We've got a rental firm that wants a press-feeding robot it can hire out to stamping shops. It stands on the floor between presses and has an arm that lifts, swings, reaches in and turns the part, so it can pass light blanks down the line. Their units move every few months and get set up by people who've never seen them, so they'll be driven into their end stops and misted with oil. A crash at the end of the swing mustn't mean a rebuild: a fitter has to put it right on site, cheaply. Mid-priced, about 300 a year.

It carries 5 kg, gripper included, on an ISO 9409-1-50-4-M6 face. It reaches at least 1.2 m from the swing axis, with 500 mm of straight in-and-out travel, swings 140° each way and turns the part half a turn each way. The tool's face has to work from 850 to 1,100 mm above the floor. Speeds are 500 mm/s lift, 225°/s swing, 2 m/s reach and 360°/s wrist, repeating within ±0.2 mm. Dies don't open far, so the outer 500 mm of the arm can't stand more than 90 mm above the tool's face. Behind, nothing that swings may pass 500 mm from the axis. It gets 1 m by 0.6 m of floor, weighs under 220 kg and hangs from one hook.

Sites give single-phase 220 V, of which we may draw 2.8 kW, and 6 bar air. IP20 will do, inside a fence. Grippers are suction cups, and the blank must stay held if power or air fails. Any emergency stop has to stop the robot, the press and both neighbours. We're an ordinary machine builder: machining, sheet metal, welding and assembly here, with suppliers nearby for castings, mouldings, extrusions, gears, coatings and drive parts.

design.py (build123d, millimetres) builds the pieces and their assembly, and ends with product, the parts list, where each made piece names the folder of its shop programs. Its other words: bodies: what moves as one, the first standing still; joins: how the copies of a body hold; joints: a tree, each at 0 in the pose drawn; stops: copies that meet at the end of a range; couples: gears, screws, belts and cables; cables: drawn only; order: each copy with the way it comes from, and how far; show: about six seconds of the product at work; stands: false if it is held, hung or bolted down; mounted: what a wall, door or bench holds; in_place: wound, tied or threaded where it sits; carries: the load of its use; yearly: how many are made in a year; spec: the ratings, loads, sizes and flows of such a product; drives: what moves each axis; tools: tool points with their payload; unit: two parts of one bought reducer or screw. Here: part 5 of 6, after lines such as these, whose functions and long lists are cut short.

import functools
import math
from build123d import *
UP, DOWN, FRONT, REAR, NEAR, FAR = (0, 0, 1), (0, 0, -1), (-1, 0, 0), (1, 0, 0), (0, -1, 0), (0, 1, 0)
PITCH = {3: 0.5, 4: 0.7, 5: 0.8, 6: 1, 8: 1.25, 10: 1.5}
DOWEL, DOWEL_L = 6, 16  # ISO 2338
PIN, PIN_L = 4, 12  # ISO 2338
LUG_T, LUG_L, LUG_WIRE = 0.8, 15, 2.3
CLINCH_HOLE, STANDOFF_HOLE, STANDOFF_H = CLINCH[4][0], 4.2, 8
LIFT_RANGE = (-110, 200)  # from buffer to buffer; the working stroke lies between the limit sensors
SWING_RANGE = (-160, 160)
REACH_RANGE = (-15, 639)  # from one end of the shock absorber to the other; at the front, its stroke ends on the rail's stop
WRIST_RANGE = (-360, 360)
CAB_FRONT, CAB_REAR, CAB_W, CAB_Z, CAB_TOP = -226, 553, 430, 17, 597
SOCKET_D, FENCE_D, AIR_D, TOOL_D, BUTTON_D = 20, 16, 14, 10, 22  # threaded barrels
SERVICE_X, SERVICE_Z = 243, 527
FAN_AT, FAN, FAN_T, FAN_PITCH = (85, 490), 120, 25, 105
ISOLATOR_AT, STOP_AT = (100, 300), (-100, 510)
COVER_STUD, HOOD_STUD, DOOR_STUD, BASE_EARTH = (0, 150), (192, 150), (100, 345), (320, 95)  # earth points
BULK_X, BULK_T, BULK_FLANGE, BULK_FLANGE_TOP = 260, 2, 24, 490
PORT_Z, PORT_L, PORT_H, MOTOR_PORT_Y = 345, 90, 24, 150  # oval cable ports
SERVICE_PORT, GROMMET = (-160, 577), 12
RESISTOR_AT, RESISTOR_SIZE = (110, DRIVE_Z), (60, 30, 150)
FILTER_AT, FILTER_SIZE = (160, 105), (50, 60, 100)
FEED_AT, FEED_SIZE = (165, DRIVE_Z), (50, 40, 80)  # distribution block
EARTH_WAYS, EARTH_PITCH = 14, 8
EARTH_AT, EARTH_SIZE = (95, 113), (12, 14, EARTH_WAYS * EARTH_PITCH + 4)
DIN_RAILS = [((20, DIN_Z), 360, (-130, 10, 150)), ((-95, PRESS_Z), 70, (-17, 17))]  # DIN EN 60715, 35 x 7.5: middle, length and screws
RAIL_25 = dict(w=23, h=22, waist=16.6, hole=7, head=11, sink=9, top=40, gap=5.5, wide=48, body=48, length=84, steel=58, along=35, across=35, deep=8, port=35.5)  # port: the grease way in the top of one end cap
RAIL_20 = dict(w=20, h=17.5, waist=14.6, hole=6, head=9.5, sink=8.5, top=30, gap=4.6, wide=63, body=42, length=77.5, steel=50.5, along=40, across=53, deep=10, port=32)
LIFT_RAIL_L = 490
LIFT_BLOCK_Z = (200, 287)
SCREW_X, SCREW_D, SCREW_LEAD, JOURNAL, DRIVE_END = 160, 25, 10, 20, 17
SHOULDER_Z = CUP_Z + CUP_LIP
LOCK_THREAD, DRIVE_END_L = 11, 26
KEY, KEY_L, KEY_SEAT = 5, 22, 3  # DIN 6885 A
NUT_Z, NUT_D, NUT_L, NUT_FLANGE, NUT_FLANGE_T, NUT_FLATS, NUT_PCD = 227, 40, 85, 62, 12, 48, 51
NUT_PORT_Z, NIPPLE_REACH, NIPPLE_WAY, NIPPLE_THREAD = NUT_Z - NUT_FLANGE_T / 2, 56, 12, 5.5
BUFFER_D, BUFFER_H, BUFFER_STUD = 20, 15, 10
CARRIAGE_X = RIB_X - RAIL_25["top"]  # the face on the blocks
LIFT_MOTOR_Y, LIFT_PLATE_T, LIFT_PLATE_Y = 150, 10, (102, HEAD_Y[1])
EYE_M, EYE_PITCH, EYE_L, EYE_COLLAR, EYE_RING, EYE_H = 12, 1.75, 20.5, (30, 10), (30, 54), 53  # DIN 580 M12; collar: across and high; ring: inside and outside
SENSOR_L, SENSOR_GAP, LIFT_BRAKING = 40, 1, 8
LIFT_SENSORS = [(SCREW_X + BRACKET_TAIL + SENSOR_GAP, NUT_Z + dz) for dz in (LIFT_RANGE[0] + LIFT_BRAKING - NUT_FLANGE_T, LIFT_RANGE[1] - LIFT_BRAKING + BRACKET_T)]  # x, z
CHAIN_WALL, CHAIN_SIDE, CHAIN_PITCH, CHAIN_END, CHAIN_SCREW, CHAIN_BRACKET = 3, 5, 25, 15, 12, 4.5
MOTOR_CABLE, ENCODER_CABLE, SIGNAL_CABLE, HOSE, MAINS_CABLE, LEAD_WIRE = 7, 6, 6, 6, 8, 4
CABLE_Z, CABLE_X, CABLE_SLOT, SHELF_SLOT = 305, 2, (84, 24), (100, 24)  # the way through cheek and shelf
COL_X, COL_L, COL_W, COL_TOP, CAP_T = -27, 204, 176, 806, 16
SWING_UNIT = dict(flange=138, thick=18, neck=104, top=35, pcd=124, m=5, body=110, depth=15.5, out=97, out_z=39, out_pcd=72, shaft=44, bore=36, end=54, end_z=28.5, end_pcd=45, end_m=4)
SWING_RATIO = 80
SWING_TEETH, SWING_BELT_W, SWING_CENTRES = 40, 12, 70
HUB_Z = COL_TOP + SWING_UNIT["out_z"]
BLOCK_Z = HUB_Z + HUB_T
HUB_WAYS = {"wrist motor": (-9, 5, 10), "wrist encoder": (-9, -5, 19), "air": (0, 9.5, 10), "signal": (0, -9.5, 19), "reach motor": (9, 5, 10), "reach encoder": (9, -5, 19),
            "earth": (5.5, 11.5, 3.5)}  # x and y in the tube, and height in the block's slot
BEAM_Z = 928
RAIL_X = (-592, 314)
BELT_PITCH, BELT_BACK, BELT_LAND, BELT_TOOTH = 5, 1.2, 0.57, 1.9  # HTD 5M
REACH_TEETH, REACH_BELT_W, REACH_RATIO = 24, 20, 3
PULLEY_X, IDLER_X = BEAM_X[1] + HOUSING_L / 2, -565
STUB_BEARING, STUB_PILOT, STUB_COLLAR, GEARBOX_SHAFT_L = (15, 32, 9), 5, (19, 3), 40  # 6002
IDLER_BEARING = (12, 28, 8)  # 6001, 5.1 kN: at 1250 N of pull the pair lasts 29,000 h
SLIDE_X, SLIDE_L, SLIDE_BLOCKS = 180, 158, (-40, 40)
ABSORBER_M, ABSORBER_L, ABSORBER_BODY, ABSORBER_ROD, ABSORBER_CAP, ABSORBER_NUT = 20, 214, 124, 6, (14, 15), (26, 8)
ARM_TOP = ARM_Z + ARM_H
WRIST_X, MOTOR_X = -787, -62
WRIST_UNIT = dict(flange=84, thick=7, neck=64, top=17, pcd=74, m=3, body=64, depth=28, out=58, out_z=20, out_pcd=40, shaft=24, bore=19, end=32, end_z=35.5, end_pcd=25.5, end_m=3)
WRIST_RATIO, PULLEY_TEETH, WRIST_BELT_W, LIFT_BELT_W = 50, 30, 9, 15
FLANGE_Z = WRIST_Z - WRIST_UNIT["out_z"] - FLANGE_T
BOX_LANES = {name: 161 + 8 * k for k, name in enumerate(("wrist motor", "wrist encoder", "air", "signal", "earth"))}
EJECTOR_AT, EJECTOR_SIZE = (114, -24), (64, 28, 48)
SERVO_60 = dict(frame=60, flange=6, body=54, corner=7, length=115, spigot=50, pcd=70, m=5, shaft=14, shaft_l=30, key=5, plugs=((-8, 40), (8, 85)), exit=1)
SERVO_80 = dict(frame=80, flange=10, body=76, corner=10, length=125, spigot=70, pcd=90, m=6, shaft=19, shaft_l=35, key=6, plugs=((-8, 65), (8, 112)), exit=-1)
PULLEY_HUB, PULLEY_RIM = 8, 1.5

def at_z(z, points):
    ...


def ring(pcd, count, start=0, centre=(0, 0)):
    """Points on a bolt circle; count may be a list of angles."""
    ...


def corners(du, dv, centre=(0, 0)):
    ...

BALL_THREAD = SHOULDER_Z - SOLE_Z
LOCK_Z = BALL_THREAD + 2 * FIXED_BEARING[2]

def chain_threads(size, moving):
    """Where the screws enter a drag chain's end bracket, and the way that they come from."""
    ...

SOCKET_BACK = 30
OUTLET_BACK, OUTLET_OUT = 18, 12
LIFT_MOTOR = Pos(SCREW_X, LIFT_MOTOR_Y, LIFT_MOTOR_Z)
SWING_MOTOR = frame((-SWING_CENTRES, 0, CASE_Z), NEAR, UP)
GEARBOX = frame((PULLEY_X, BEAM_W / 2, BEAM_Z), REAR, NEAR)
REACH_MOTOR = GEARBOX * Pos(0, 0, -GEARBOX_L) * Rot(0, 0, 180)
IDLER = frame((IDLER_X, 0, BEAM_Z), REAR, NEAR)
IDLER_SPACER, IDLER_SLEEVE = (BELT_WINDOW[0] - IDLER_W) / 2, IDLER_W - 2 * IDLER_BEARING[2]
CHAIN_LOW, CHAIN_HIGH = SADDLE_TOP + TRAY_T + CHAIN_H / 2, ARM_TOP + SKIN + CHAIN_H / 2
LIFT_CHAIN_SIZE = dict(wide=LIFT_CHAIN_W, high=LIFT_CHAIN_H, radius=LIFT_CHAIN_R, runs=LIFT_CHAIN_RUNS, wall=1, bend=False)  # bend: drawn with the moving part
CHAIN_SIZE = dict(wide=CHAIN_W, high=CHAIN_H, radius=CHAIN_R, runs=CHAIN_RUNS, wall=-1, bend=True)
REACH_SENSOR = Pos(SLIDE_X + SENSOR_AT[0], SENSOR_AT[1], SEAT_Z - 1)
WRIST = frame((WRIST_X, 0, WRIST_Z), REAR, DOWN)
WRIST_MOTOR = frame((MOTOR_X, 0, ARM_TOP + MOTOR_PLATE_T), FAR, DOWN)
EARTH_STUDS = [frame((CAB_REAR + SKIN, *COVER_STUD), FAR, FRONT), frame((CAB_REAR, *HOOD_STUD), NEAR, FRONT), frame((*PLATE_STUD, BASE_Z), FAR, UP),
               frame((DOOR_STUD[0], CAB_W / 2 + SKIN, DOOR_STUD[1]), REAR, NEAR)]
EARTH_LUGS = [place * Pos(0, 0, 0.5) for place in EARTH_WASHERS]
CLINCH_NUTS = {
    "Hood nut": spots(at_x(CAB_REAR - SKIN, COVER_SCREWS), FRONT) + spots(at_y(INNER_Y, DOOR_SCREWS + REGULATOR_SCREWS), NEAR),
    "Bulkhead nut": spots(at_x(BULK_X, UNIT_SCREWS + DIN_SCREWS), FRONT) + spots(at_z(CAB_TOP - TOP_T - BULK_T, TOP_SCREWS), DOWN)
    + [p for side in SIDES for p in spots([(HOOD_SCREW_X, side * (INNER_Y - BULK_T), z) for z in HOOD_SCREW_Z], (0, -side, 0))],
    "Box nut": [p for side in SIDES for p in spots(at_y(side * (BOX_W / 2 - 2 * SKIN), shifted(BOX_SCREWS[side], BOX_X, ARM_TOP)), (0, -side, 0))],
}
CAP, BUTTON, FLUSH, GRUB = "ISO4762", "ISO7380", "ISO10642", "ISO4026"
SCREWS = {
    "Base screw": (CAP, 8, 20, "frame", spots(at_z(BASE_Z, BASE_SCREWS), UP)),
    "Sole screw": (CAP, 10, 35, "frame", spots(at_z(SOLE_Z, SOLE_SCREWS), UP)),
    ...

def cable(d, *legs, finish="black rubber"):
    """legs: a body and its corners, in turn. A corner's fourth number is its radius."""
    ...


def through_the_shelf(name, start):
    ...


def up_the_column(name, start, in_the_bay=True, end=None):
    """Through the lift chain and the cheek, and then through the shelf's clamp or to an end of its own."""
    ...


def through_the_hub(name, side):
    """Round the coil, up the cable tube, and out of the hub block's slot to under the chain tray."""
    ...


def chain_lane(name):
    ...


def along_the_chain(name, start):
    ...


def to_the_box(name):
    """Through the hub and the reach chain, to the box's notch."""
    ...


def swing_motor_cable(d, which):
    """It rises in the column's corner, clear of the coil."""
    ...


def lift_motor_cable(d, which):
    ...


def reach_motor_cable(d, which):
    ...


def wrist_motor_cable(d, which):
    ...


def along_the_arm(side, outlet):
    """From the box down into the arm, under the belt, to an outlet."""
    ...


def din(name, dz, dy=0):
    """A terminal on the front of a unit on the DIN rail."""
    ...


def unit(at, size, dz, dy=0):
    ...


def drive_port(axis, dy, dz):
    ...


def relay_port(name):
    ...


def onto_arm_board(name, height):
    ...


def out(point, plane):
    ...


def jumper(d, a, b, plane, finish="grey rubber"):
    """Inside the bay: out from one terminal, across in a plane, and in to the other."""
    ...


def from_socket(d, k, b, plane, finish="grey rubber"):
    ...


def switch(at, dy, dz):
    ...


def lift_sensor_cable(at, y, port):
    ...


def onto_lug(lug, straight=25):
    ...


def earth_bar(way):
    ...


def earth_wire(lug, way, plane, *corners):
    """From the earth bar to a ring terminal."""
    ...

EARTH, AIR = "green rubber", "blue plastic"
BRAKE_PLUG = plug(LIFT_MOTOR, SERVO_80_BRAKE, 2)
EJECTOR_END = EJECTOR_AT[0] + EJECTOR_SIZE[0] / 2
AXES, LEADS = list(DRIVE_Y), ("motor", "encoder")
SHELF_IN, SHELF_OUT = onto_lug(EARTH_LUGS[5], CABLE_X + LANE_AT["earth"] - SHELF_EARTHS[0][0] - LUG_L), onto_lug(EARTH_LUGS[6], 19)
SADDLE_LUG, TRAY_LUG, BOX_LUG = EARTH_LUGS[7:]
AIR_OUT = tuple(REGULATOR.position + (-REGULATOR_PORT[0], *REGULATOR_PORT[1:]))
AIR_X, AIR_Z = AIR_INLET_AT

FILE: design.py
# Supply rails
#   220 V AC, 2.8 kW and 21.5 A when all motors give their rated 2.3 kW (efficiency 0.85, power factor 0.6, and the 24 V supply): mains socket 30 A, isolator 32 A,
#   breaker C25, filter 30 A, contactors K1 and K2 (32 A), distribution block, and from there a lead to each drive; all 2 x 4 mm2.
#   220 V AC for the controls, 1.5 A: from the filter, ahead of the contactors, by 2 x 4 mm2 to the control breaker C6; from there by 2 x 1 mm2 to the power supply and to each drive's control supply.
#   24 V DC, 5 A: power supply. It feeds controller (0.5 A), safety relay and coils (0.8 A), fan (0.2 A) and relay board (1 A), where brake, arm, lift sensors and press lead have a fuse each.
#   Earth, 4 mm2, one wire to a terminal: mains socket to the earth bar on the bulkhead, and from there to each drive, the filter, power supply, braking resistor, base plate, hood,
#   rear cover, service door and connection plate. It goes on in three lengths: by the lift chain to the shelf; from a second terminal there through the shelf's clamp, the coil and the
#   hub's clamp to the saddle; and from a second terminal there, which also bonds the tray, by the reach chain to box and arm. Each terminal has a serrated washer on bare metal.
# Loads and inputs
#   Lift and swing motor, 5.1 A rated and 15 A peak: a 750 W drive each. Reach and wrist motor, 2.8 and 8.4 A: a 400 W drive each. All 4 x 0.75 mm2, shielded, rated for chains and torsion.
#   When it trips or loses its supply, a drive shorts its motor's windings and so brakes it.
#   Each absolute encoder: its drive's 5 V encoder port, by its own shielded cable; a 3.6 V cell in the drive keeps its count of turns while the mains are off.
#   The braking resistor hangs on the lift drive; the drives share their DC link.
#   Lift brake, 24 V 0.5 A: relay K1 of the relay board, worked by the lift drive's brake output and fed through the safety relay, so that a trip or a stop sets it.
#   Vacuum valve, 24 V 0.1 A: a transistor of the relay board, by the signal cable and the arm board. The ejector sucks while its valve is dead, and current releases the blank,
#   so a stop, a blown fuse or a mains cut keeps the grip; if the air fails too, the check valve keeps the vacuum in the cups.
#   Press enable, two channels at the press socket: each is a contact of the safety relay in series with a contact of one fused, force-guided press relay. Two outputs of the
#   controller work them while the arm is out of the die; the safety relay reads their NC contacts back at every stroke, and locks out if they disagree. They plug in, and are renewed every four years.
#   Lift sensors and the press's top-of-stroke signal: relay board. Reach sensor, vacuum switch and tool socket: arm board. All go on to the controller's inputs.
#   Pendant, line links and service socket: their data go to the controller.
# Stop circuit: 22 inputs of the safety relay
#   Emergency stops, two channels each, in both modes: the robot's button, the pendant's, the one outside the fence, the press's at the press socket, and each neighbour's at its line link.
#   Press socket and line links also have a two-channel stop output each, which opens for every emergency stop but the one that came in there.
#   Also two channels each: the fence's door switches, and the pendant's three-position enabling switch and its key for automatic and teach. One each: reset, contactors, two press relays.
#   An emergency stop, or a door that opens in automatic, at once sets the brake, bars the press and tells the controller to stop the axes; 0.5 s later it drops both contactors and
#   the drives' safe torque off. Only the reset button, outside the fence, brings power back, and only if both contactors have dropped. The drives' control supply stays on.
#   In teach the doors may stand open, the press is barred, and the tool keeps under 250 mm/s. Letting go of the enabling switch, or pressing it through, stops the axes, sets the brake
#   and drops safe torque off alone; the contactors stay in, and taking hold of it again goes on without a reset. Back in automatic, the doors must be shut and reset pressed.
# Air, 6 bar: filter and regulator outside the cabinet, inlet on the lift's side of the bulkhead, hose through both chains, valve and ejector in the box, vacuum hose, outlet by the wrist.
CABLES = [
    lift_motor_cable(MOTOR_CABLE, 0), lift_motor_cable(ENCODER_CABLE, 1),
    swing_motor_cable(MOTOR_CABLE, 0), swing_motor_cable(ENCODER_CABLE, 1),
    reach_motor_cable(MOTOR_CABLE, 0), reach_motor_cable(ENCODER_CABLE, 1),
    wrist_motor_cable(MOTOR_CABLE, 0), wrist_motor_cable(ENCODER_CABLE, 1),
    cable(LEAD_WIRE, "frame", out(relay_port("brake"), 410) + [(410, BRAKE_PLUG[1], PORT_Z), (*BRAKE_PLUG[:2], PORT_Z), BRAKE_PLUG]),
    lift_sensor_cable(LIFT_SENSORS[0], MOTOR_PORT_Y + 20, "lower"), lift_sensor_cable(LIFT_SENSORS[1], MOTOR_PORT_Y + 28, "upper"),
    # signals, air and earth, up to the box
    cable(SIGNAL_CABLE, *up_the_column("signal", out(relay_port("arm"), 425) + [(425, relay_port("arm")[1], PORT_Z)]), *to_the_box("signal"),
          "arm", [(BOX_LANES["signal"], 20, CHAIN_HIGH), (BOX_LANES["signal"], -8, ARM_TOP + 50)] + onto_arm_board("harness", 50)),
    cable(HOSE, "frame", out(AIR_OUT, AIR_OUT[0] - 30) + [(AIR_X, CAB_W / 2 + 40, AIR_Z), (AIR_X, CAB_W / 2 + OUTLET_OUT, AIR_Z)], finish=AIR),
    cable(HOSE, *up_the_column("air", [(AIR_X, CAB_W / 2 - OUTLET_BACK, AIR_Z), (AIR_X, 150, AIR_Z), (232, 105, AIR_Z), (232, 105, PORT_Z + 35)], False), *to_the_box("air"),
          "arm", [(BOX_LANES["air"], EJECTOR_AT[1], CHAIN_HIGH), (EJECTOR_END, EJECTOR_AT[1], CHAIN_HIGH)]),
    cable(LEAD_WIRE, *up_the_column("earth", out(earth_bar(11), 430) + [(430, EARTH_AT[0], PORT_Z)], end=[(*SHELF_IN[0][:2], CABLE_Z), *SHELF_IN]), finish=EARTH),
    cable(LEAD_WIRE, "column", [*SHELF_OUT[::-1], (*SHELF_OUT[0][:2], CABLE_Z + 25), *through_the_shelf("earth", CABLE_Z + 25)], *through_the_hub("earth", chain_lane("earth")),
          "beam", [(50, chain_lane("earth"), BLOCK_Z + HUB_WAYS["earth"][2]), *onto_lug(SADDLE_LUG)], finish=EARTH),
    cable(LEAD_WIRE, "beam", onto_lug(TRAY_LUG)[::-1], *along_the_chain("earth", 40), "arm", [(BOX_LANES["earth"], 40, CHAIN_HIGH), *onto_lug(BOX_LUG)], finish=EARTH),
    # on the arm
    cable(HOSE, "arm", [(EJECTOR_END, EJECTOR_AT[1], CHAIN_HIGH + 14), (EJECTOR_END + 26, EJECTOR_AT[1], CHAIN_HIGH + 14), (EJECTOR_END + 26, 36, CHAIN_HIGH + 14)] + along_the_arm(36, "vacuum")),
    cable(LEAD_WIRE, "arm", onto_arm_board("tool", 40)[::-1] + [(170, 11, CHAIN_HIGH + 14)] + along_the_arm(11, "tool")),
    cable(LEAD_WIRE, "arm", onto_arm_board("valve", 42)[::-1] + [(160, EJECTOR_AT[1], ARM_TOP + 42), (EJECTOR_AT[0], EJECTOR_AT[1], ARM_TOP + 42)]),
    cable(3, "arm", [tuple(REACH_SENSOR.position + (0, 0, SENSOR_L)), (*tuple(REACH_SENSOR.position)[:2], ARM_TOP + 56)] + onto_arm_board("sensor", 56)),
    # mains
    from_socket(MAINS_CABLE, 2, switch(ISOLATOR_AT, 0, -14), 465),
    jumper(MAINS_CABLE, switch(ISOLATOR_AT, -16, 14), din("breaker", 30, 12), 465),
    jumper(MAINS_CABLE, din("breaker", -30, -8), unit(FILTER_AT, FILTER_SIZE, -35), 380),
    jumper(MAINS_CABLE, unit(FILTER_AT, FILTER_SIZE, 35), din("k1", -28), 385),
    jumper(MAINS_CABLE, din("k1", 28), din("k2", -28), 390),
    jumper(MAINS_CABLE, din("k2", 28), unit(FEED_AT, FEED_SIZE, -30), 385),
    *[jumper(MAINS_CABLE, unit(FEED_AT, FEED_SIZE, 30 - 12 * k), drive_port(axis, -14, -20), 477 - 9 * k) for k, axis in enumerate(AXES)],
    jumper(SIGNAL_CABLE, drive_port("lift", -14, -6), unit(RESISTOR_AT, RESISTOR_SIZE, -20), 445),
    *[jumper(SIGNAL_CABLE, drive_port(a, -14, -35), drive_port(b, -14, -35), 442) for a, b in zip(AXES, AXES[1:])],
    jumper(MAINS_CABLE, unit(FILTER_AT, FILTER_SIZE, 35, 14), din("control", -30), 395),
    jumper(SIGNAL_CABLE, din("control", 30, 4), din("supply", -50, 10), 400),
    jumper(SIGNAL_CABLE, din("control", 30, -4), drive_port(AXES[-1], -14, -45), 490),
    *[jumper(SIGNAL_CABLE, drive_port(a, -14, -45), drive_port(b, -14, -45), 442) for a, b in zip(AXES, AXES[1:])],
    from_socket(LEAD_WIRE, 2, earth_bar(1), 445, EARTH),
    *[earth_wire(lug, way, 490) for lug, way in zip(EARTH_LUGS, (4, 5, 2))],
    *[jumper(LEAD_WIRE, earth_bar(6 + k), drive_port(axis, -14, -54), 436 + 5 * k, EARTH) for k, axis in enumerate(AXES)],
    jumper(LEAD_WIRE, earth_bar(3), unit(FILTER_AT, FILTER_SIZE, -20, -18), 335, EARTH),
    jumper(LEAD_WIRE, earth_bar(12), din("supply", -50, -10), 412, EARTH),
    jumper(LEAD_WIRE, earth_bar(13), unit(RESISTOR_AT, RESISTOR_SIZE, -60), 404, EARTH),
    earth_wire(EARTH_LUGS[3], 10, 385, (385, MOTOR_PORT_Y + 35, PORT_Z), (BULK_X - 50, MOTOR_PORT_Y + 35, PORT_Z)), earth_wire(EARTH_LUGS[4], 0, BASE_EARTH[0] + LUG_L + 25),
    # 24 V, the stop circuit and signals
    jumper(LEAD_WIRE, din("supply", 50, -12), din("controller", 38, 40), 400),
    jumper(LEAD_WIRE, din("supply", 50, -4), din("safety", 38, 5), 406),
    jumper(LEAD_WIRE, din("supply", 50, 8), (CAB_REAR - FAN_T, FAN_AT[0] + 50, FAN_AT[1] - 42), 480),
    jumper(LEAD_WIRE, din("safety", -38, -5), relay_port("supply"), 392),
    jumper(SIGNAL_CABLE, switch(STOP_AT, 0, -14), din("safety", 38, -5), 475),
    *[from_socket(SIGNAL_CABLE, k, din("safety", dz, dy), plane) for k, dz, dy, plane in ((0, -16, -14, 425), (1, -16, 0, 446), (5, -16, 14, 425), (3, -4, -14, 432), (4, -4, 14, 453))],
    *[lead for relay, dy in (("press a", -16), ("press b", -10)) for lead in (from_socket(LEAD_WIRE, 0, din(relay, -30), 372), jumper(LEAD_WIRE, din(relay, 30), din("safety", -38, dy), 390),
                                                                              jumper(LEAD_WIRE, din(relay, 10), din("controller", -38, 4 * dy + 20), 358))],
    jumper(LEAD_WIRE, drive_port("lift", 12, -26), relay_port("drive"), 446),
    jumper(LEAD_WIRE, din("safety", 18, -5), din("controller", -10, 20), 398),
    *[jumper(LEAD_WIRE, din("safety", -38, 5), din(k, 0), 396) for k in ("k1", "k2")],
    jumper(LEAD_WIRE, din("safety", 10), drive_port("lift", 12, -38), 440),
    *[jumper(LEAD_WIRE, drive_port(a, 12, -38), drive_port(b, 12, -14), 436) for a, b in zip(AXES, AXES[1:])],
    jumper(LEAD_WIRE, din("controller", 38, -40), drive_port(AXES[0], 12, 22), 462),
    *[jumper(LEAD_WIRE, drive_port(a, 12, 38), drive_port(b, 12, 22), 436) for a, b in zip(AXES, AXES[1:])],
    jumper(SIGNAL_CABLE, din("controller", -38, 40), relay_port("controller"), 365),
    from_socket(SIGNAL_CABLE, 0, relay_port("press"), 380),
    *[from_socket(SIGNAL_CABLE, k, din("controller", -38, dy), 410) for k, dy in ((3, -25), (4, -5), (1, 15))],
    cable(LEAD_WIRE, "frame", [(SERVICE_X, SOCKET_BACK - CAB_W / 2, SERVICE_Z), (SERVICE_X, SERVICE_PORT[0], SERVICE_Z), (SERVICE_X, *SERVICE_PORT), (470, *SERVICE_PORT)] + out(din("controller", 10), 470)[::-1], finish="grey rubber"),
]


# ================================================================ Product
def copies(name, count=None):
    return [f"{name}-{k + 1}" for k in range(count or len(SCREWS[name][4]))]


def made(name, material, finish):
    return {name: {"folder": name.lower().replace(" ", "_"), "material": material, "finish": finish}}


def bought(name, material, finish, grams, threads=(), **more):
    return {"bought": name, "material": material, "finish": finish, "grams": grams, **({"threads": list(threads)} if threads else {}), **more}


def thread(male, d, start, way, depth, pitch=None):
    """A thread from start, against way."""
    return {"male": male, "d": d, "pitch": pitch or PITCH[d], "from": list(start), "to": list(Vector(start) - Vector(way) * depth)}


def holes(points, way, m, depth):
    return [thread(False, m, p, way, depth) for p in points]


def reducer(prefix, name, size, start, grams):
    return {f"{prefix} housing": bought(name, "alloy steel", "nickel", grams[0]),
            f"{prefix} output": bought(name, "bearing steel", "bright steel", grams[1], holes(at_z(size["out_z"], ring(size["out_pcd"], 12, start)), UP, size["m"], 2 * size["m"])),
            f"{prefix} input": bought(name, "alloy steel", "bright steel", grams[2], holes(at_z(-size["end_z"], ring(size["end_pcd"], 6)), DOWN, size["end_m"], 2 * size["end_m"]))}


def servo(prefix, name, grams):
    return {f"{prefix} motor": bought(name, "aluminium", "black paint", grams[0]), f"{prefix} rotor": bought(name, "steel", "bright steel", grams[1])}


def guide(prefix, name, size, grams):
    return {f"{prefix} rail": bought(name, "bearing steel", "chrome", grams[0]),
            f"{prefix} block": bought(name, "bearing steel", "grey steel", grams[1], holes(at_z(size["top"], corners(size["along"], size["across"])), UP, 6, size["deep"]))}


def pulley(teeth, belt, bore, grams, flanges="two flanges"):
    return bought(f"timing pulley HTD 5M, {teeth} teeth, {belt} mm belt, {flanges}, bore {bore}, keyway", "aluminium 6061", "aluminium", grams, [thread(False, 5, (bore / 2 + 9, 0, PULLEY_HUB / 2), REAR, 7)])


def belt(teeth, centres, width, grams, cords="glass"):
    return bought(f"timing belt HTD 5M, {cords} cords, {width} wide, {2 * centres + teeth * BELT_PITCH:g} long", "rubber", "black rubber", grams, flexible=True)


def chain(prefix, size, grams):
    name = f"drag chain {size['high']} x {size['wide']}, bend radius {size['radius']:.0f}, with steel end brackets and tie combs"
    return {f"{prefix} chain {part} run": bought(name, "PA6", "black plastic", grams[moving], [thread(False, 4, p, way, CHAIN_BRACKET) for p, way in chain_threads(size, moving)])
            for moving, part in enumerate(("fixed", "moving"))}


def panel_part(name, finish, grams, d, pitch=1.5):
    return bought(name, "PA6", finish, grams, [thread(True, d, (0, 0, 0), UP, 14, pitch)])


def panel_nut(d, grams, pitch=1.5, thick=5):
    return bought(f"lock nut M{d} x {pitch}", "brass", "nickel", grams, [thread(False, d, (0, 0, thick), UP, thick, pitch)])


def outlet(name, d, grams):
    return bought(name, "brass", "nickel", grams, [thread(True, d, (0, 0, 0), UP, OUTLET_BACK - 1, 1)])


def nipple(name, grams):
    return bought(name, "steel", "zinc steel", grams, [thread(True, 6, (0, 0, 0), UP, NIPPLE_THREAD)])


def put(names, way, travel):
    return {"put": [names] if isinstance(names, str) else list(names), "from": list(way), "travel": travel}


def dowelled(name, piece, dowel, way):
    """A near and a far group: each copy of the piece with its two dowels pressed in."""
    return [group(f"{side} {name}", f"{piece}-{k + 1}", put(copies(dowel, 4)[2 * k:2 * k + 2], way, 20)) for k, side in enumerate(("near", "far"))]


def by_way(name, places, travel):
    """One step for each way from which these copies come."""
    ways = {}
    for copy, place in zip(copies(name, len(places)), places):
        ways.setdefault(tuple(round(v, 4) + 0.0 for v in place.z_axis.direction), []).append(copy)
    return [put(names, way, travel) for way, names in ways.items()]


def drive_in(name):
    _, m, length, _, places = SCREWS[name]
    return by_way(name, places, length + m + 2)


def clinch(name):
    return by_way(name, CLINCH_NUTS[name], 5)


def group(name, first, *steps):
    return {"group": name, "steps": [{"put": [first] if isinstance(first, str) else list(first)}, *steps]}


def pair(name, k=1):
    return [f"{name} inner ring-{k}", f"{name} outer ring-{k}"]


def earth_parts(*numbers):
    return [f"Earth {name}-{k}" for k in numbers for name in ("washer", "lug")]


def earth_joint(k, way):
    """Washer and ring terminal, and on a stud the nut."""
    return [put(copy, way, 15) for copy in earth_parts(k) + [f"Earth nut-{k}"] * (k <= len(EARTH_STUDS))]


AL, AL_PROFILE, AL_SHEET, STEEL, SHEET, C45 = "aluminium 6061-T6", "aluminium 6063-T6", "aluminium 5052-H32", "mild steel S235", "steel DC01", "steel C45"
WHITE, GREY, SILVER, DARK = "white paint", "grey paint", "aluminium", "dark grey anodised aluminium"
SWING_REDUCER = "strain wave reducer, hollow unit 32, 80 to 1, 118 N m, bore 36, with crossed roller bearing and seals"
WRIST_REDUCER = "strain wave reducer, hollow unit 17, 50 to 1, 16 N m, bore 19, with crossed roller bearing and seals"
REACH_GEARBOX = "planetary gearbox 60 square, 3 to 1, 18 N m, 900 N across the shaft"
BALL_SCREW = f"ball screw and nut {SCREW_D} x {SCREW_LEAD}, thread {BALL_THREAD} long, 29 kN"
ISOLATOR_NAME, STOP_NAME = "isolator switch 32 A, 2-pole, for a 22 mm hole", "mushroom emergency stop switch for a 22 mm hole, 2 NC, 24 V 3 A"
FIXED_NAME = "angular contact ball bearing 7204 B-2RS, sealed on both sides and greased for life"
BUFFER = bought("polyurethane buffer 20 x 15, 90 Shore A, with M6 stud", "rubber", "black rubber", 12, [thread(True, 6, (0, 0, 0), UP, BUFFER_STUD)])
SENSOR = bought("inductive sensor M8 x 1, 24 V, 4 mm range", "stainless steel", "nickel", 12, [thread(True, 8, (0, 0, SENSOR_L - 5), UP, SENSOR_L - 5, 1)])
AIR_FITTING, AIR_NUT = outlet("bulkhead push-in fitting M14 x 1, 6 mm hose", AIR_D, 30), panel_nut(AIR_D, 3.3, 1, 4)
HINGES = {"lift screw": ("frame", (SCREW_X, 0, SHOULDER_Z), UP), "lift rotor": ("frame", tuple(LIFT_MOTOR.position), UP),
          "swing input": ("column", (0, 0, COL_TOP), UP), "swing rotor": ("column", tuple(SWING_MOTOR.position), UP),
          "reach pulley": ("beam", tuple(GEARBOX.position), NEAR), "reach rotor": ("beam", tuple(REACH_MOTOR.position), NEAR), "idler": ("beam", tuple(IDLER.position), NEAR),
          "wrist input": ("arm", tuple(WRIST.position), UP), "wrist rotor": ("arm", tuple(WRIST_MOTOR.position), UP)}
BODIES = {
    "frame": ["Foot plate-1"],
    "column": [*copies("Lift block", 4), "Ball nut-1", "Nut bracket-1", "Carriage plate-1", *copies("Block nipple", 4), "Nut nipple-1", *copies("Cheek dowel", 4), *copies("Cheek", 2), *copies("Shelf dowel", 2),
               "Shelf-1", "Shelf cable clamp-1", *earth_parts(6, 7), *copies("Side pin", 4), *copies("Column side", 2), "Column front-1", "Column back-1", *copies("Side cover", 2), "Front cover-1",
               *copies("Cap pin", 2), "Column cap-1", "Swing reducer housing-1", "Stop ring-1", "Lock post-1", "Belt case-1", *copies("Belt case washer", 4), "Swing belt-1", "Swing motor-1", "Lift chain moving run-1"],
    "beam": ["Swing reducer output-1", "Swing hub-1", "Cable tube-1", *copies("Hub dowel", 2), "Hub block-1", "Stop finger-1", *copies("Swing buffer", 2), "Hub cable clamp-1", *copies("Block dowel", 2), "Saddle-1", *copies("Beam dowel", 2), "Beam-1",
             *copies("Reach rail", 2), "Drive housing-1", "Drive cover-1", "Stub bearing outer ring-1", "Reach gearbox housing-1", "Reach motor-1", "Reach belt-1", "Idler housing-1", "Idler cover-1", "Idler axle-1",
             *copies("Idler bearing inner ring", 2), *copies("Idler spacer", 2), "Idler sleeve-1", "Rail stop-1", *copies("Buffer bracket", 2), "Chain tray-1", *earth_parts(8, 9), "Reach chain fixed run-1"],
    "arm": [*copies("Reach block", 4), *copies("Side plate", 2), *copies("Reach nipple", 4), "Absorber holder-1", "Shock absorber-1", "Absorber nut-1", "Arm seat-1", "Belt block-1", "Belt clamp-1", "Reach sensor-1", "Reach sensor nut-1",
            *copies("Arm dowel", 2), "Arm-1", *copies("Arm cap", 2), "Wrist seat-1", "Wrist reducer housing-1", "Wrist ring-1", "Wrist belt-1", "Wrist motor plate-1", "Wrist motor-1",
            "Outlet plate-1", "Vacuum outlet-1", "Vacuum outlet nut-1", "Tool socket-1", "Tool socket nut-1", "Box tray-1", "Box cover-1", *copies("Box nut", len(CLINCH_NUTS["Box nut"])), "Box grommet-1", "Slot grommet-1",
            "Sensor grommet-1", "Edge grommet-1", "Box cable clamp-1", *earth_parts(10), "Vacuum unit-1", *copies("Arm standoff", 4), "Arm board-1", "Reach chain moving run-1"],
    "flange": ["Wrist reducer output-1", "Tool flange-1"],
    "lift screw": ["Ball screw-1", *copies("Fixed bearing inner ring", 2), "Floating bearing inner ring-1", "Circlip-1", "Lock nut-1", "Screw key-1", "Screw pulley-1"],
    "lift rotor": ["Lift rotor-1", "Lift pulley-1"],
    "swing input": ["Swing reducer input-1", "Swing pulley-1"],
    "swing rotor": ["Swing rotor-1", "Swing motor pulley-1"],
    "reach pulley": ["Reach gearbox output-1", "Reach pulley-1", "Pulley stub-1", "Stub bearing inner ring-1"],
    "reach rotor": ["Reach rotor-1", "Reach gearbox input-1"],
    "idler": ["Idler-1", *copies("Idler bearing outer ring", 2)],
    "wrist input": ["Wrist reducer input-1", "Wrist pulley-1"],
    "wrist rotor": ["Wrist rotor-1", "Wrist motor pulley-1"],
}
DIN_COPIES = ["Controller-1", "Safety relay-1", "Contactor-1", "Contactor-2", "Breaker-1", "Control breaker-1", "Power supply-1"]

product = {
    "name": "Four-axis swing-arm press robot",
    "yearly": 300,
    "pieces": {
        **made("Foot plate", STEEL, "black paint"), **made("Base plate", STEEL, GREY), **made("Hood shell", SHEET, WHITE), **made("Hood top", SHEET, WHITE), **made("Wiper", "rubber NBR", "black rubber"), **made("Lifting sign", AL_SHEET, DARK),
        **made("Hood foot", SHEET, WHITE), **made("Hood sill", SHEET, WHITE), **made("Service door", SHEET, WHITE),
        **made("Rear cover", SHEET, WHITE), **made("Connection plate", SHEET, WHITE), **made("Bulkhead", "galvanised steel DX51D", "zinc steel"),
        **made("Sole plate", STEEL, GREY), **made("Upright rib", STEEL, GREY), **made("Upright back", STEEL, GREY), **made("Head plate", AL, SILVER), **made("Bearing cup", C45, "blackened steel"),
        **made("Lift motor plate", AL, SILVER), **made("Nut bracket", AL, SILVER), **made("Carriage plate", STEEL, "blackened steel"), **made("Cheek", AL, SILVER), **made("Shelf", AL, SILVER),
        **made("Column side", AL, SILVER), **made("Column front", AL, SILVER), **made("Column back", AL, SILVER), **made("Side cover", AL_SHEET, "polished aluminium"), **made("Front cover", AL_SHEET, "polished aluminium"),
        **made("Column cap", AL, "polished aluminium"), **made("Belt case", AL, SILVER), **made("Swing pulley", AL, SILVER), **made("Stop ring", C45, "nickel"), **made("Lock post", C45, "nickel"),
        **made("Cable tube", AL, SILVER), **made("Swing hub", C45, "nickel"), **made("Hub block", AL, SILVER), **made("Saddle", AL, SILVER), **made("Beam", AL_PROFILE, SILVER),
        **made("Drive housing", AL, DARK), **made("Drive cover", AL, "polished aluminium"), **made("Idler housing", AL, DARK), **made("Idler cover", AL_SHEET, DARK),
        **made("Idler axle", C45, "blackened steel"), **made("Rail stop", AL, SILVER), **made("Buffer bracket", AL, SILVER), **made("Chain tray", AL_SHEET, SILVER), **made("Side plate", AL, SILVER),
        **made("Arm seat", AL, SILVER), **made("Belt block", AL, SILVER), **made("Belt clamp", AL, SILVER), **made("Arm", AL_PROFILE, SILVER), **made("Arm cap", AL, SILVER), **made("Wrist motor plate", AL, SILVER),
        **made("Wrist pulley", AL, SILVER), **made("Wrist seat", C45, "nickel"), **made("Wrist ring", C45, "nickel"), **made("Tool flange", C45, "nickel"),
        **made("Box tray", SHEET, WHITE), **made("Box cover", SHEET, WHITE), **made("Relay board", "FR4", "green plastic"), **made("Arm board", "FR4", "green plastic"),
        **made("Stop finger", "structural steel S355", "blackened steel"), **made("Pulley stub", C45, "blackened steel"), **made("Absorber holder", AL, SILVER), **made("Outlet plate", AL_SHEET, SILVER),
        **made("Swing buffer", "rubber NBR", "black rubber"), **made("Lifting block", STEEL, "blackened steel"),
        **servo("Lift", "AC servo motor 750 W, 220 V, 2.39 N m, 3000 rpm, 80 square, multi-turn absolute encoder, 24 V brake of 3.2 N m", (2900, 800)),
        **servo("Swing", "AC servo motor 750 W, 220 V, 2.39 N m, 3000 rpm, 80 square, multi-turn absolute encoder", (2200, 700)),
        **servo("Reach", "AC servo motor 400 W, 220 V, 1.27 N m, 3000 rpm, 60 square, multi-turn absolute encoder", (1000, 300)),
        **servo("Wrist", "AC servo motor 400 W, 220 V, 1.27 N m, 3000 rpm, 60 square, multi-turn absolute encoder", (1000, 300)),
        **reducer("Swing reducer", SWING_REDUCER, SWING_UNIT, 15, (2700, 1300, 400)), **reducer("Wrist reducer", WRIST_REDUCER, WRIST_UNIT, 0, (680, 200, 120)),
        "Reach gearbox housing": bought(REACH_GEARBOX, "steel", "grey steel", 700), "Reach gearbox output": bought(REACH_GEARBOX, "steel", "bright steel", 220, holes([(0, 0, GEARBOX_SHAFT_L)], UP, 5, 12)),
        "Reach gearbox input": bought(REACH_GEARBOX, "steel", "bright steel", 90),
        **guide("Lift", f"profile rail and carriage 25, standard, greased from the top, {LIFT_RAIL_L} long, 26.5 kN", RAIL_25, (1570, 510)),
        **guide("Reach", f"profile rail and carriage 20, flanged, greased from the top, {RAIL_X[1] - RAIL_X[0]} long, 17.8 kN", RAIL_20, (2000, 400)),
        "Ball screw": bought(BALL_SCREW, "bearing steel", "bright steel", 1900, [thread(True, JOURNAL, (0, 0, LOCK_Z - 1), DOWN, LOCK_THREAD + 1, 1)]),
        "Ball nut": bought(BALL_SCREW, "bearing steel", "grey steel", 572, holes([(-NUT_FLANGE / 2, 0, -NUT_FLANGE_T / 2)], FRONT, 6, 8)),
        "Block nipple": nipple("grease nipple DIN 71412 A, M6", 3), "Nut nipple": nipple(f"grease nipple DIN 71412 A, M6, with a stem of {NIPPLE_REACH}", 22),

        "Reach nipple": bought("flush grease nipple DIN 3405, to drive in, shank 6", "steel", "zinc steel", 1.6),
        "Screw key": bought(f"shaft key DIN 6885 A, {KEY} square, {KEY_L} long", C45, "bright steel", 4.1),
        "Fixed bearing inner ring": bought(FIXED_NAME, "bearing steel", "bright steel", 35), "Fixed bearing outer ring": bought(FIXED_NAME, "bearing steel", "bright steel", 75),
        **{f"{name} {part} ring": {"bought": f"BEARING {size}"} for name, size in (("Floating bearing", 6004), ("Idler bearing", 6001), ("Stub bearing", 6002)) for part in ("inner", "outer")},
        "Eye bolt": bought("lifting eye M12 to DIN 580, forged C15E, 340 kg", "steel", "zinc steel", 163, [thread(True, EYE_M, (0, 0, 0), UP, EYE_L, EYE_PITCH)]),
        "Circlip": bought("shaft circlip DIN 471 20 x 1.2", "spring steel", "black steel", 1.3, flexible=True),
        "Lock nut": bought("bearing lock nut KM 4, M20 x 1, self-locking", "steel", "black steel", 20, [thread(False, JOURNAL, (0, 0, 6), UP, 6, 1)]),
        "Idler": bought(f"timing idler pulley HTD 5M, {REACH_TEETH} teeth, {REACH_BELT_W} mm belt, bore {IDLER_BEARING[1]}", "aluminium 6061", "aluminium", 33),
        "Idler spacer": bought("bearing spacer 12 x 15.5 x 2", "steel", "bright steel", 1.2), "Idler sleeve": bought(f"bearing spacer 12 x 15.5 x {IDLER_SLEEVE}", "steel", "bright steel", 6.4),
        "Screw pulley": pulley(PULLEY_TEETH, LIFT_BELT_W, DRIVE_END, 84, "one flange"), "Lift pulley": pulley(PULLEY_TEETH, LIFT_BELT_W, SERVO_80["shaft"], 88),
        "Swing motor pulley": pulley(SWING_TEETH, SWING_BELT_W, SERVO_80["shaft"], 135), "Swing belt": belt(SWING_TEETH, SWING_CENTRES, SWING_BELT_W, 17),
        "Reach pulley": pulley(REACH_TEETH, REACH_BELT_W, SERVO_60["shaft"], 70), "Wrist motor pulley": pulley(PULLEY_TEETH, WRIST_BELT_W, SERVO_60["shaft"], 70),
        "Lift belt": belt(PULLEY_TEETH, LIFT_MOTOR_Y, LIFT_BELT_W, 28), "Reach belt": belt(REACH_TEETH, PULLEY_X - IDLER_X, REACH_BELT_W, 160, "steel"), "Wrist belt": belt(PULLEY_TEETH, MOTOR_X - WRIST_X, WRIST_BELT_W, 60),
        **chain("Lift", LIFT_CHAIN_SIZE, (260, 70)), **chain("Reach", CHAIN_SIZE, (45, 245)),
        "Shock absorber": bought("hydraulic shock absorber, double-ended, M20 x 1.5, stroke 30 and 45 J at each end", "steel", "black steel", 320,
                                 [thread(True, ABSORBER_M, (0, 0, ABSORBER_BODY / 2 - 1), UP, ABSORBER_BODY - 2, 1.5)]),
        "Absorber nut": bought("lock nut M20 x 1.5, 26 across flats", "steel", "black steel", 17, [thread(False, ABSORBER_M, (0, 0, ABSORBER_NUT[1]), UP, ABSORBER_NUT[1], 1.5)]),
        "Lift buffer": BUFFER, "Lift sensor": SENSOR, "Reach sensor": SENSOR, "Lift sensor nut": {"bought": "ISO4035 M8x1"}, "Reach sensor nut": {"bought": "ISO4035 M8x1"},
        "Servo drive 750 W": bought("servo drive 750 W, 220 V, 5.5 A rated, 17 A peak, separate control supply, safe torque off, dynamic brake, brake output, encoder backup cell", "aluminium", "dark grey plastic", 1300),
        "Servo drive 400 W": bought("servo drive 400 W, 220 V, 2.8 A rated, 10 A peak, separate control supply, safe torque off, dynamic brake, encoder backup cell", "aluminium", "dark grey plastic", 1000),
        "Braking resistor": bought("braking resistor 50 ohm 200 W with thermal cut-out", "aluminium", "aluminium", 500),
        "Mains filter": bought("mains filter 250 V 30 A", "steel", "zinc steel", 750), "Distribution block": bought("distribution block, 2-pole, 7 ways, 250 V 100 A, with cover", "PA6 V0", "grey plastic", 120),
        "Air regulator": bought("air filter and regulator with gauge, drain and bracket, 6 mm push-in, 10 bar", "aluminium", "light grey plastic", 280),
        "Earth bar": bought(f"earth bar, {EARTH_WAYS} ways", "brass", "brass", 140),
        **{name: bought(f"DIN rail 35 x 7.5, {length} long", "steel", "zinc steel", round(0.35 * length)) for name, (_, length, _) in zip(("DIN rail", "Relay rail"), DIN_RAILS)},
        "Press relay": bought("force-guided plug-in relay, 24 V coil with diode, 2 NO and 2 NC, 6 A, 10 million cycles, in a DIN rail socket with 2 A fuse", "PA6 V0", "red plastic", 70),
        "Controller": bought("four-axis motion controller, 24 V 12 W, DIN rail", "ABS V0", "light grey plastic", 500), "Safety relay": bought("configurable two-channel safety relay, 26 inputs, direct and delayed contacts, monitored reset, 24 V, DIN rail", "PA6 V0", "yellow plastic", 320),
        "Contactor": bought("contactor 32 A, 24 V coil, mirror contact, DIN rail", "PA6 V0", "dark grey plastic", 480), "Breaker": bought("circuit breaker C25, 2-pole, DIN rail", "PA6 V0", "white plastic", 240),
        "Control breaker": bought("circuit breaker C6, 1-pole and neutral, DIN rail", "PA6 V0", "white plastic", 120),
        "Power supply": bought("power supply 220 V to 24 V 120 W, 5 A, with earth terminal, DIN rail", "aluminium", "aluminium", 600),
        "Fan": bought("axial fan 120 x 120 x 25, 24 V 4 W, 135 m3/h", "PBT", "black plastic", 160, holes(at_z(0, corners(FAN_PITCH, FAN_PITCH)), DOWN, 4, FAN_T)),
        "Isolator handle": panel_part(ISOLATOR_NAME, "black plastic", 40, BUTTON_D), "Isolator contacts": bought(ISOLATOR_NAME, "PA6 V0", "grey plastic", 90),
        "Stop button": panel_part(STOP_NAME, "red plastic", 28, BUTTON_D), "Stop contacts": bought(STOP_NAME, "PA6 V0", "grey plastic", 30), "Switch nut": panel_nut(BUTTON_D, 9),
        "Mains socket": panel_part("keyed panel connector M20, male inlet, 3-pole, earth first, 250 V 30 A", "black plastic", 18, SOCKET_D), "Signal socket": panel_part("keyed panel connector M20, 19-pole, 24 V 3 A", "black plastic", 16, SOCKET_D),
        "Service socket": panel_part("RJ45 panel socket with dust flap", "light grey plastic", 20, SOCKET_D), "Socket nut": panel_nut(SOCKET_D, 8),
        "Fence socket": panel_part("keyed panel connector M16, 12-pole, 24 V 3 A", "black plastic", 12, FENCE_D), "Fence socket nut": panel_nut(FENCE_D, 6), "Air inlet": AIR_FITTING, "Air inlet nut": AIR_NUT,
        "Vacuum unit": bought("vacuum ejector with normally open 24 V 2 W valve, check valve, timed blow-off, filter and vacuum switch", "aluminium", "light grey plastic", 200),
        "Vacuum outlet": AIR_FITTING, "Vacuum outlet nut": AIR_NUT, "Tool socket": outlet("keyed panel socket M8, 4-pole, 24 V 3 A, M10 x 1 body", TOOL_D, 14), "Tool socket nut": panel_nut(TOOL_D, 2.3, 1, 4),
        "Oval grommet": bought("rubber grommet, oval, 90 x 24, 2 mm panel", "rubber", "black rubber", 6), "Grommet": bought("rubber grommet, 12 x 8, 2 mm panel", "rubber", "black rubber", 0.6),
        "Sensor grommet": bought("rubber grommet, 20 x 8, 1.5 mm panel", "rubber", "black rubber", 2), "Edge grommet": bought("rubber grommet, rectangular, 56 x 36, 1.5 mm panel", "rubber", "black rubber", 2.4),
        "Shelf cable clamp": bought("split rubber cable clamp, 9 ways", "rubber", "black rubber", 20),
        "Hub cable clamp": bought("split rubber cable clamp, 7 ways", "rubber", "black rubber", 6), "Box cable clamp": bought("split rubber cable clamp, 5 ways", "rubber", "black rubber", 11),
        "Box grommet": bought("rubber grommet, blind, 12 x 8, 1.5 mm panel", "rubber", "black rubber", 0.6), "Slot grommet": bought("rubber grommet, blind, slide-in, 12 x 17, 1.5 mm panel", "rubber", "black rubber", 1.2),
        "Hood nut": {"bought": "CLINCH M4"}, "Bulkhead nut": {"bought": "CLINCH M4"}, "Box nut": {"bought": "CLINCH M3"},
        "Earth stud": {"bought": "STUD M4x10"}, "Earth nut": {"bought": "ISO4032 M4"}, "Earth washer": bought("serrated lock washer DIN 6798 A 4.3", "spring steel", "zinc steel", 0.14),
        "Earth lug": bought("ring terminal M4, 4 to 6 mm2", "copper", "tin", 0.8),
        "Relay standoff": {"bought": f"STANDOFF M3x{STANDOFF_H}"}, "Arm standoff": {"bought": f"STANDOFF M3x{STANDOFF_H}"}, "Lift plate washer": {"bought": "ISO7089 M6"}, "Belt case washer": {"bought": "ISO7089 M6"},
        **{f"{name} dowel": {"bought": f"ISO2338 {DOWEL}x{DOWEL_L}"} for name in ("Sole", "Head", "Jack", "Cheek", "Shelf", "Hub", "Block", "Beam", "Arm")},
        **{f"{name} pin": {"bought": f"ISO2338 {PIN}x{PIN_L}"} for name in ("Side", "Cap")},
        **{name: {"bought": f"{standard} M{m}x{length}", "finish": "black steel" if standard == CAP else "stainless steel"} for name, (standard, m, length, _, _) in SCREWS.items()},
    },
    "bodies": {body: names + [copy for name, kind in SCREWS.items() if kind[3] == body for copy in copies(name)] for body, names in BODIES.items()},
    "joins": [
        # The hood is TIG welded, and its top ground flush
        *[[f"Hood {name}-1", "Hood shell-1", "weld"] for name in ("top", "foot", "sill")],
        ["Wiper-1", "Hood top-1", "glue"], ["Lifting sign-1", "Hood top-1", "glue"], ["Cable tube-1", "Swing hub-1", "press"], *[[a, "Stop finger-1", "glue"] for a in copies("Swing buffer", 2)], ["Circlip-1", "Ball screw-1", "snap"],
        ["Shelf cable clamp-1", "Shelf-1", "clamp"], ["Hub cable clamp-1", "Hub block-1", "clamp"], ["Box cable clamp-1", "Box cover-1", "clamp"],
        ["Isolator contacts-1", "Isolator handle-1", "snap"], ["Stop contacts-1", "Stop button-1", "snap"],
        *[[a, host, "press"] for name, host in (("Hood nut", "Hood shell-1"), ("Bulkhead nut", "Bulkhead-1"), ("Box nut", "Box tray-1")) for a in copies(name, len(CLINCH_NUTS[name]))],
        *[[a, b, "press"] for a, b in zip(copies("Earth stud", 4), ("Rear cover-1", "Hood shell-1", "Connection plate-1", "Service door-1"))],
        *[[a, "Bulkhead-1", "press"] for a in copies("Relay standoff", 4)], *[[a, "Box tray-1", "press"] for a in copies("Arm standoff", 4)],
        *[[a, "Bulkhead-1", "snap"] for a in copies("Oval grommet", 2) + ["Grommet-1"]], *[[a, "Box tray-1", "snap"] for a in ["Box grommet-1", "Sensor grommet-1", "Edge grommet-1"]],
        *[[a, "DIN rail-1", "snap"] for a in DIN_COPIES], *[[a, "Relay rail-1", "snap"] for a in copies("Press relay", 2)],
        *[[a, f"{host}-{k // 2 + 1}", "press"] for name, host in (("Sole dowel", "Upright rib"), ("Cheek dowel", "Cheek"), ("Side pin", "Column side")) for k, a in enumerate(copies(name, 4))],
        *[[f"Head dowel-{k}", f"Upright rib-{k}", "press"] for k in (1, 2)], *[[a, "Column side-1", "press"] for a in copies("Cap pin", 2)], ["Stub bearing inner ring-1", "Pulley stub-1", "press"],
        *[[a, host, "press"] for name, host in (("Jack", "Head plate-1"), ("Shelf", "Cheek-1"), ("Hub", "Swing hub-1"), ("Block", "Hub block-1"), ("Beam", "Beam-1"), ("Arm", "Arm seat-1")) for a in copies(f"{name} dowel", 2)],
        *[[a, f"Side plate-{k // 2 + 1}", "press"] for k, a in enumerate(copies("Reach nipple", 4))],
        *[[a, "Ball screw-1", "press"] for a in copies("Fixed bearing inner ring", 2) + ["Floating bearing inner ring-1"]], *[[a, "Idler-1", "press"] for a in copies("Idler bearing outer ring", 2)],
    ],
    "joints": [
        {"name": "lift", "type": "slide", "on": "frame", "moves": "column", "at": [CARRIAGE_X, 0, sum(LIFT_BLOCK_Z) / 2], "axis": UP, "range": LIFT_RANGE},
        {"name": "swing", "type": "hinge", "on": "column", "moves": "beam", "at": [0, 0, HUB_Z], "axis": UP, "range": SWING_RANGE},
        {"name": "reach", "type": "slide", "on": "beam", "moves": "arm", "at": [SLIDE_X, 0, BEAM_Z], "axis": FRONT, "range": REACH_RANGE},
        {"name": "wrist", "type": "hinge", "on": "arm", "moves": "flange", "at": [WRIST_X, 0, FLANGE_Z], "axis": UP, "range": WRIST_RANGE},
        *[{"name": name, "type": "hinge", "on": on, "moves": name, "at": at, "axis": axis} for name, (on, at, axis) in HINGES.items()],
    ],
    # The ranges run from stop to stop. The controller keeps inside the limit sensors, and 2 degrees inside the swing's stops.
    "stops": [{"joint": "lift", "at": LIFT_RANGE[0], "between": ["Carriage plate-1", "Lift buffer-1"]}, {"joint": "lift", "at": LIFT_RANGE[1], "between": ["Nut bracket-1", "Lift buffer-3"]},
              *[{"joint": "swing", "at": end, "between": [pad, "Stop ring-1"]} for end, pad in zip(SWING_RANGE, copies("Swing buffer", 2))],
              {"joint": "reach", "at": REACH_RANGE[0], "between": ["Shock absorber-1", "Buffer bracket-2"]}, {"joint": "reach", "at": REACH_RANGE[1], "between": ["Shock absorber-1", "Buffer bracket-1"]}],
    "couples": [
        {"follows": "lift screw", "drive": "lift", "ratio": -360 / SCREW_LEAD, "between": ["Ball screw-1", "Ball nut-1"], "unit": True},
        {"follows": "lift rotor", "drive": "lift screw", "between": ["Lift pulley-1", "Screw pulley-1"], "belt": "Lift belt-1"},
        {"follows": "swing input", "drive": "swing", "ratio": -SWING_RATIO, "between": ["Swing reducer input-1", "Swing reducer output-1"], "unit": True},
        {"follows": "swing rotor", "drive": "swing input", "between": ["Swing motor pulley-1", "Swing pulley-1"], "belt": "Swing belt-1"},
        {"follows": "reach pulley", "drive": "reach", "ratio": 360 / (REACH_TEETH * BELT_PITCH), "between": ["Reach pulley-1", "Belt clamp-1"], "belt": "Reach belt-1"},
        {"follows": "idler", "drive": "reach pulley", "between": ["Idler-1", "Reach pulley-1"], "belt": "Reach belt-1"},
        {"follows": "reach rotor", "drive": "reach pulley", "ratio": REACH_RATIO, "between": ["Reach gearbox input-1", "Reach gearbox output-1"], "unit": True},
        {"follows": "wrist input", "drive": "wrist", "ratio": -WRIST_RATIO, "between": ["Wrist reducer input-1", "Wrist reducer output-1"], "unit": True},
        {"follows": "wrist rotor", "drive": "wrist input", "between": ["Wrist motor pulley-1", "Wrist pulley-1"], "belt": "Wrist belt-1"},
    ],
    # lift: 2.39 N m x 2 pi x 0.9 / 10 mm; its brake holds three times the 690 N that it carries. reach: 1.27 N m x 3 x 0.9 / 19.1 mm.
    # swing and wrist: what the reducers bear; the drives limit their motors' torque to it.
    # The controller holds the reach's push to 220 N, which the shock absorber can take, and leaves its braking the peak. It caps all motors together at 2 kW.
    "drives": [{"joint": "lift", "by": ["Lift motor-1", "Lift rotor-1"], "rated": 1350, "peak": 4000, "speed": 500, "brake": True},
               {"joint": "swing", "by": ["Swing motor-1", "Swing rotor-1"], "rated": 118, "peak": 304, "speed": 225},
               {"joint": "reach", "by": ["Reach motor-1", "Reach rotor-1"], "rated": 180, "peak": 540, "speed": 2000},
               {"joint": "wrist", "by": ["Wrist motor-1", "Wrist rotor-1"], "rated": 16, "peak": 34, "speed": 360}],
    "tools": [{"on": "Tool flange-1", "at": [WRIST_X, 0, FLANGE_Z], "payload_kg": 5}],
    "cables": CABLES,
    "order": [
        {"put": ["Foot plate-1"]}, put("Base plate-1", UP, 30), *drive_in("Base screw"), *earth_joint(5, UP), *drive_in("Base earth screw"),
        *dowelled("rib", "Upright rib", "Sole dowel", DOWN),
        group("upright", "Sole plate-1", put("@near rib", UP, 30), put("@far rib", UP, 30), *drive_in("Rib screw"), put(copies("Head dowel", 2), UP, 20)),
        put("@upright", UP, 40), *drive_in("Sole screw"), put(copies("Lift buffer", 2), UP, 30),
        # The near rail lies against its shoulder; the far one is set parallel to it, just off its own, once head plate and back are on.
        put(copies("Lift rail", 2), FRONT, 100), *drive_in("Lift rail screw"), put(copies("Lift block", 4)[:2], UP, 400), put(copies("Lift block", 4)[2:], UP, 300),
        group("lift screw", ["Ball screw-1", "Ball nut-1"], put("Nut bracket-1", UP, 370), *drive_in("Ball nut screw"), put("Bearing cup-1", UP, 90), put(pair("Fixed bearing", 1), UP, 80), put(pair("Fixed bearing", 2), UP, 70),
              put("Lock nut-1", UP, 50), put("Screw key-1", FAR, 10), put(pair("Floating bearing"), DOWN, 30), put("Circlip-1", DOWN, 10)),
        put("@lift screw", UP, 530),
        group("head", "Head plate-1", put("Lift buffer-3", DOWN, 30)),
        put("@head", UP, 80), *drive_in("Head screw"), *drive_in("Cup screw"), put("Upright back-1", REAR, 40), *drive_in("Back screw"), put("Screw pulley-1", UP, 40), *drive_in("Screw pulley set screw"),
        group("lift motor", ["Lift motor-1", "Lift rotor-1"], put("Lift pulley-1", UP, 40), *drive_in("Lift pulley set screw"), put("Lift motor plate-1", UP, 50), *drive_in("Lift motor screw")),
        put("@lift motor", FAR, 120), put(copies("Jack dowel", 2), UP, 30), {"put": ["Lift belt-1"], "in_place": "threaded"}, *drive_in("Jack screw"),
        put(copies("Lift plate washer", 4), DOWN, 20), *drive_in("Lift plate screw"),
        put("Lifting block-1", UP, 50), *drive_in("Lifting block screw"), put(copies("Lift sensor", 2), REAR, 50), put(copies("Lift sensor nut", 2), REAR, 30),
        *dowelled("cheek", "Cheek", "Cheek dowel", REAR),
        group("carriage", "Carriage plate-1", put(copies("Block nipple", 4), FRONT, 20), put("@near cheek", FRONT, 30), put("@far cheek", FRONT, 30), *drive_in("Cheek screw"), put(copies("Shelf dowel", 2), UP, 20)),
        put("@carriage", FRONT, 60), *drive_in("Lift block screw"), *drive_in("Nut bracket screw"), put("Nut nipple-1", FRONT, 80),
        group("swing motor", ["Swing motor-1", "Swing rotor-1"], put("Swing motor pulley-1", UP, 40), *drive_in("Swing pulley set screw")),
        group("belt case", "Belt case-1", put("@swing motor", DOWN, 50), *drive_in("Swing motor screw"), {"put": ["Swing belt-1"], "in_place": "threaded"}),
        group("swing drive", "Column cap-1", put(["Swing reducer housing-1", "Swing reducer output-1", "Swing reducer input-1"], UP, 40), put("Stop ring-1", UP, 30), *drive_in("Swing reducer screw"), put("Lock post-1", UP, 30), *drive_in("Lock post screw"),
              put("Swing pulley-1", DOWN, 30), *drive_in("Swing pulley screw"), put("@belt case", DOWN, 50), put(copies("Belt case washer", 4), DOWN, 30), *drive_in("Belt case screw")),
        *dowelled("side", "Column side", "Side pin", DOWN),
        group("column", "Shelf-1", put("Shelf cable clamp-1", UP, 20), *earth_joint(6, DOWN), *earth_joint(7, DOWN), *drive_in("Column earth screw"),
              put("@near side", UP, 30), put("@far side", UP, 30), *drive_in("Column foot screw"),
              put("Column front-1", FRONT, 30), put("Column back-1", UP, 420), *drive_in("Column face screw"), put(copies("Cap pin", 2), UP, 20), put("@swing drive", UP, 190), *drive_in("Column cap screw"),
              put("Side cover-1", NEAR, 40), put("Side cover-2", FAR, 40), *drive_in("Side cover screw"), put("Front cover-1", FRONT, 20), *drive_in("Front cover screw")),
        put("@column", UP, 240), *drive_in("Shelf screw"),
        group("panel", "Bulkhead-1", *clinch("Bulkhead nut"), put(copies("Relay standoff", 4), FRONT, 20), put(copies("Oval grommet", 2) + ["Grommet-1"], REAR, 20),
              put(["DIN rail-1", "Relay rail-1"], REAR, 20), *drive_in("DIN rail screw"), put(DIN_COPIES[1:] + copies("Press relay", 2), REAR, 20),
              put([*copies("Servo drive 750 W", 2), *copies("Servo drive 400 W", 2), "Braking resistor-1", "Mains filter-1", "Distribution block-1", "Earth bar-1"], REAR, 120), *drive_in("Unit screw"),
              put("Relay board-1", REAR, 120), *drive_in("Relay board screw")),
        put("@panel", UP, 850), *drive_in("Bulkhead screw"), {"put": ["Lift chain fixed run-1", "Lift chain moving run-1"], "in_place": "threaded"}, *drive_in("Lift chain fixed screw"), *drive_in("Lift chain moving screw"),
        put("Controller-1", REAR, 20),
        group("connection plate", "Connection plate-1", put("Earth stud-3", DOWN, 20), *earth_joint(3, UP)),
        put("@connection plate", NEAR, 60), *drive_in("Connection plate screw"),
        group("hood", "Hood shell-1", put("Hood top-1", UP, 30), put("Hood foot-1", REAR, 30), put("Hood sill-1", FRONT, 30), *clinch("Hood nut"), put("Earth stud-2", REAR, 20), *earth_joint(2, FRONT),
              put("Wiper-1", DOWN, 600), put("Lifting sign-1", UP, 30), put("Service socket-1", NEAR, 40), put("Socket nut-6", FAR, 40)),
        put("@hood", UP, 860), *[{"put": [copy], "path": [[0, 0, 40], [60, 0, 0]]} for copy in copies("Hood sill screw")],
        *drive_in("Hood screw"), *drive_in("Hood top screw"), put("Eye bolt-1", UP, 30), put("Air inlet-1", FAR, 30), {"put": ["Air inlet nut-1"], "path": [[0, -25, 0], [-30, 0, 100], [0, 80, 0]]}, put("Air regulator-1", FAR, 30), *drive_in("Regulator screw"),
        group("service door", "Service door-1", put("Earth stud-4", FAR, 20), *earth_joint(4, NEAR)),
        put("@service door", FAR, 30), *drive_in("Service door screw"),
        put(["Mains socket-1", *copies("Signal socket", 4), "Fence socket-1"], NEAR, 40), put(copies("Socket nut", 5) + ["Fence socket nut-1"], FAR, 40),
        group("rear cover", "Rear cover-1", put("Earth stud-1", REAR, 20), *earth_joint(1, FRONT), put("Fan-1", FRONT, 30), *drive_in("Fan screw"),
              put(["Isolator handle-1", "Stop button-1"], REAR, 30), put(copies("Switch nut", 2), FRONT, 20), put(["Isolator contacts-1", "Stop contacts-1"], FRONT, 20)),
        put("@rear cover", REAR, 70), *drive_in("Rear cover screw"),
        group("hub", "Swing hub-1", put("Cable tube-1", DOWN, 20), put(copies("Hub dowel", 2), UP, 20)),
        put("@hub", UP, 110), *drive_in("Swing hub screw"), put("Hub block-1", UP, 30), *drive_in("Hub block screw"), *drive_in("Swing lock screw"), put("Hub cable clamp-1", UP, 30), put(copies("Block dowel", 2), UP, 20),
        group("idler", "Idler-1", put(pair("Idler bearing", 1), FAR, 20), put("Idler sleeve-1", NEAR, 30), put(pair("Idler bearing", 2), NEAR, 20)),
        group("idler end", "Idler housing-1", put("@idler", FRONT, 60), put(copies("Idler spacer", 2), FRONT, 50), put("Idler axle-1", NEAR, 70), *drive_in("Tension screw")),
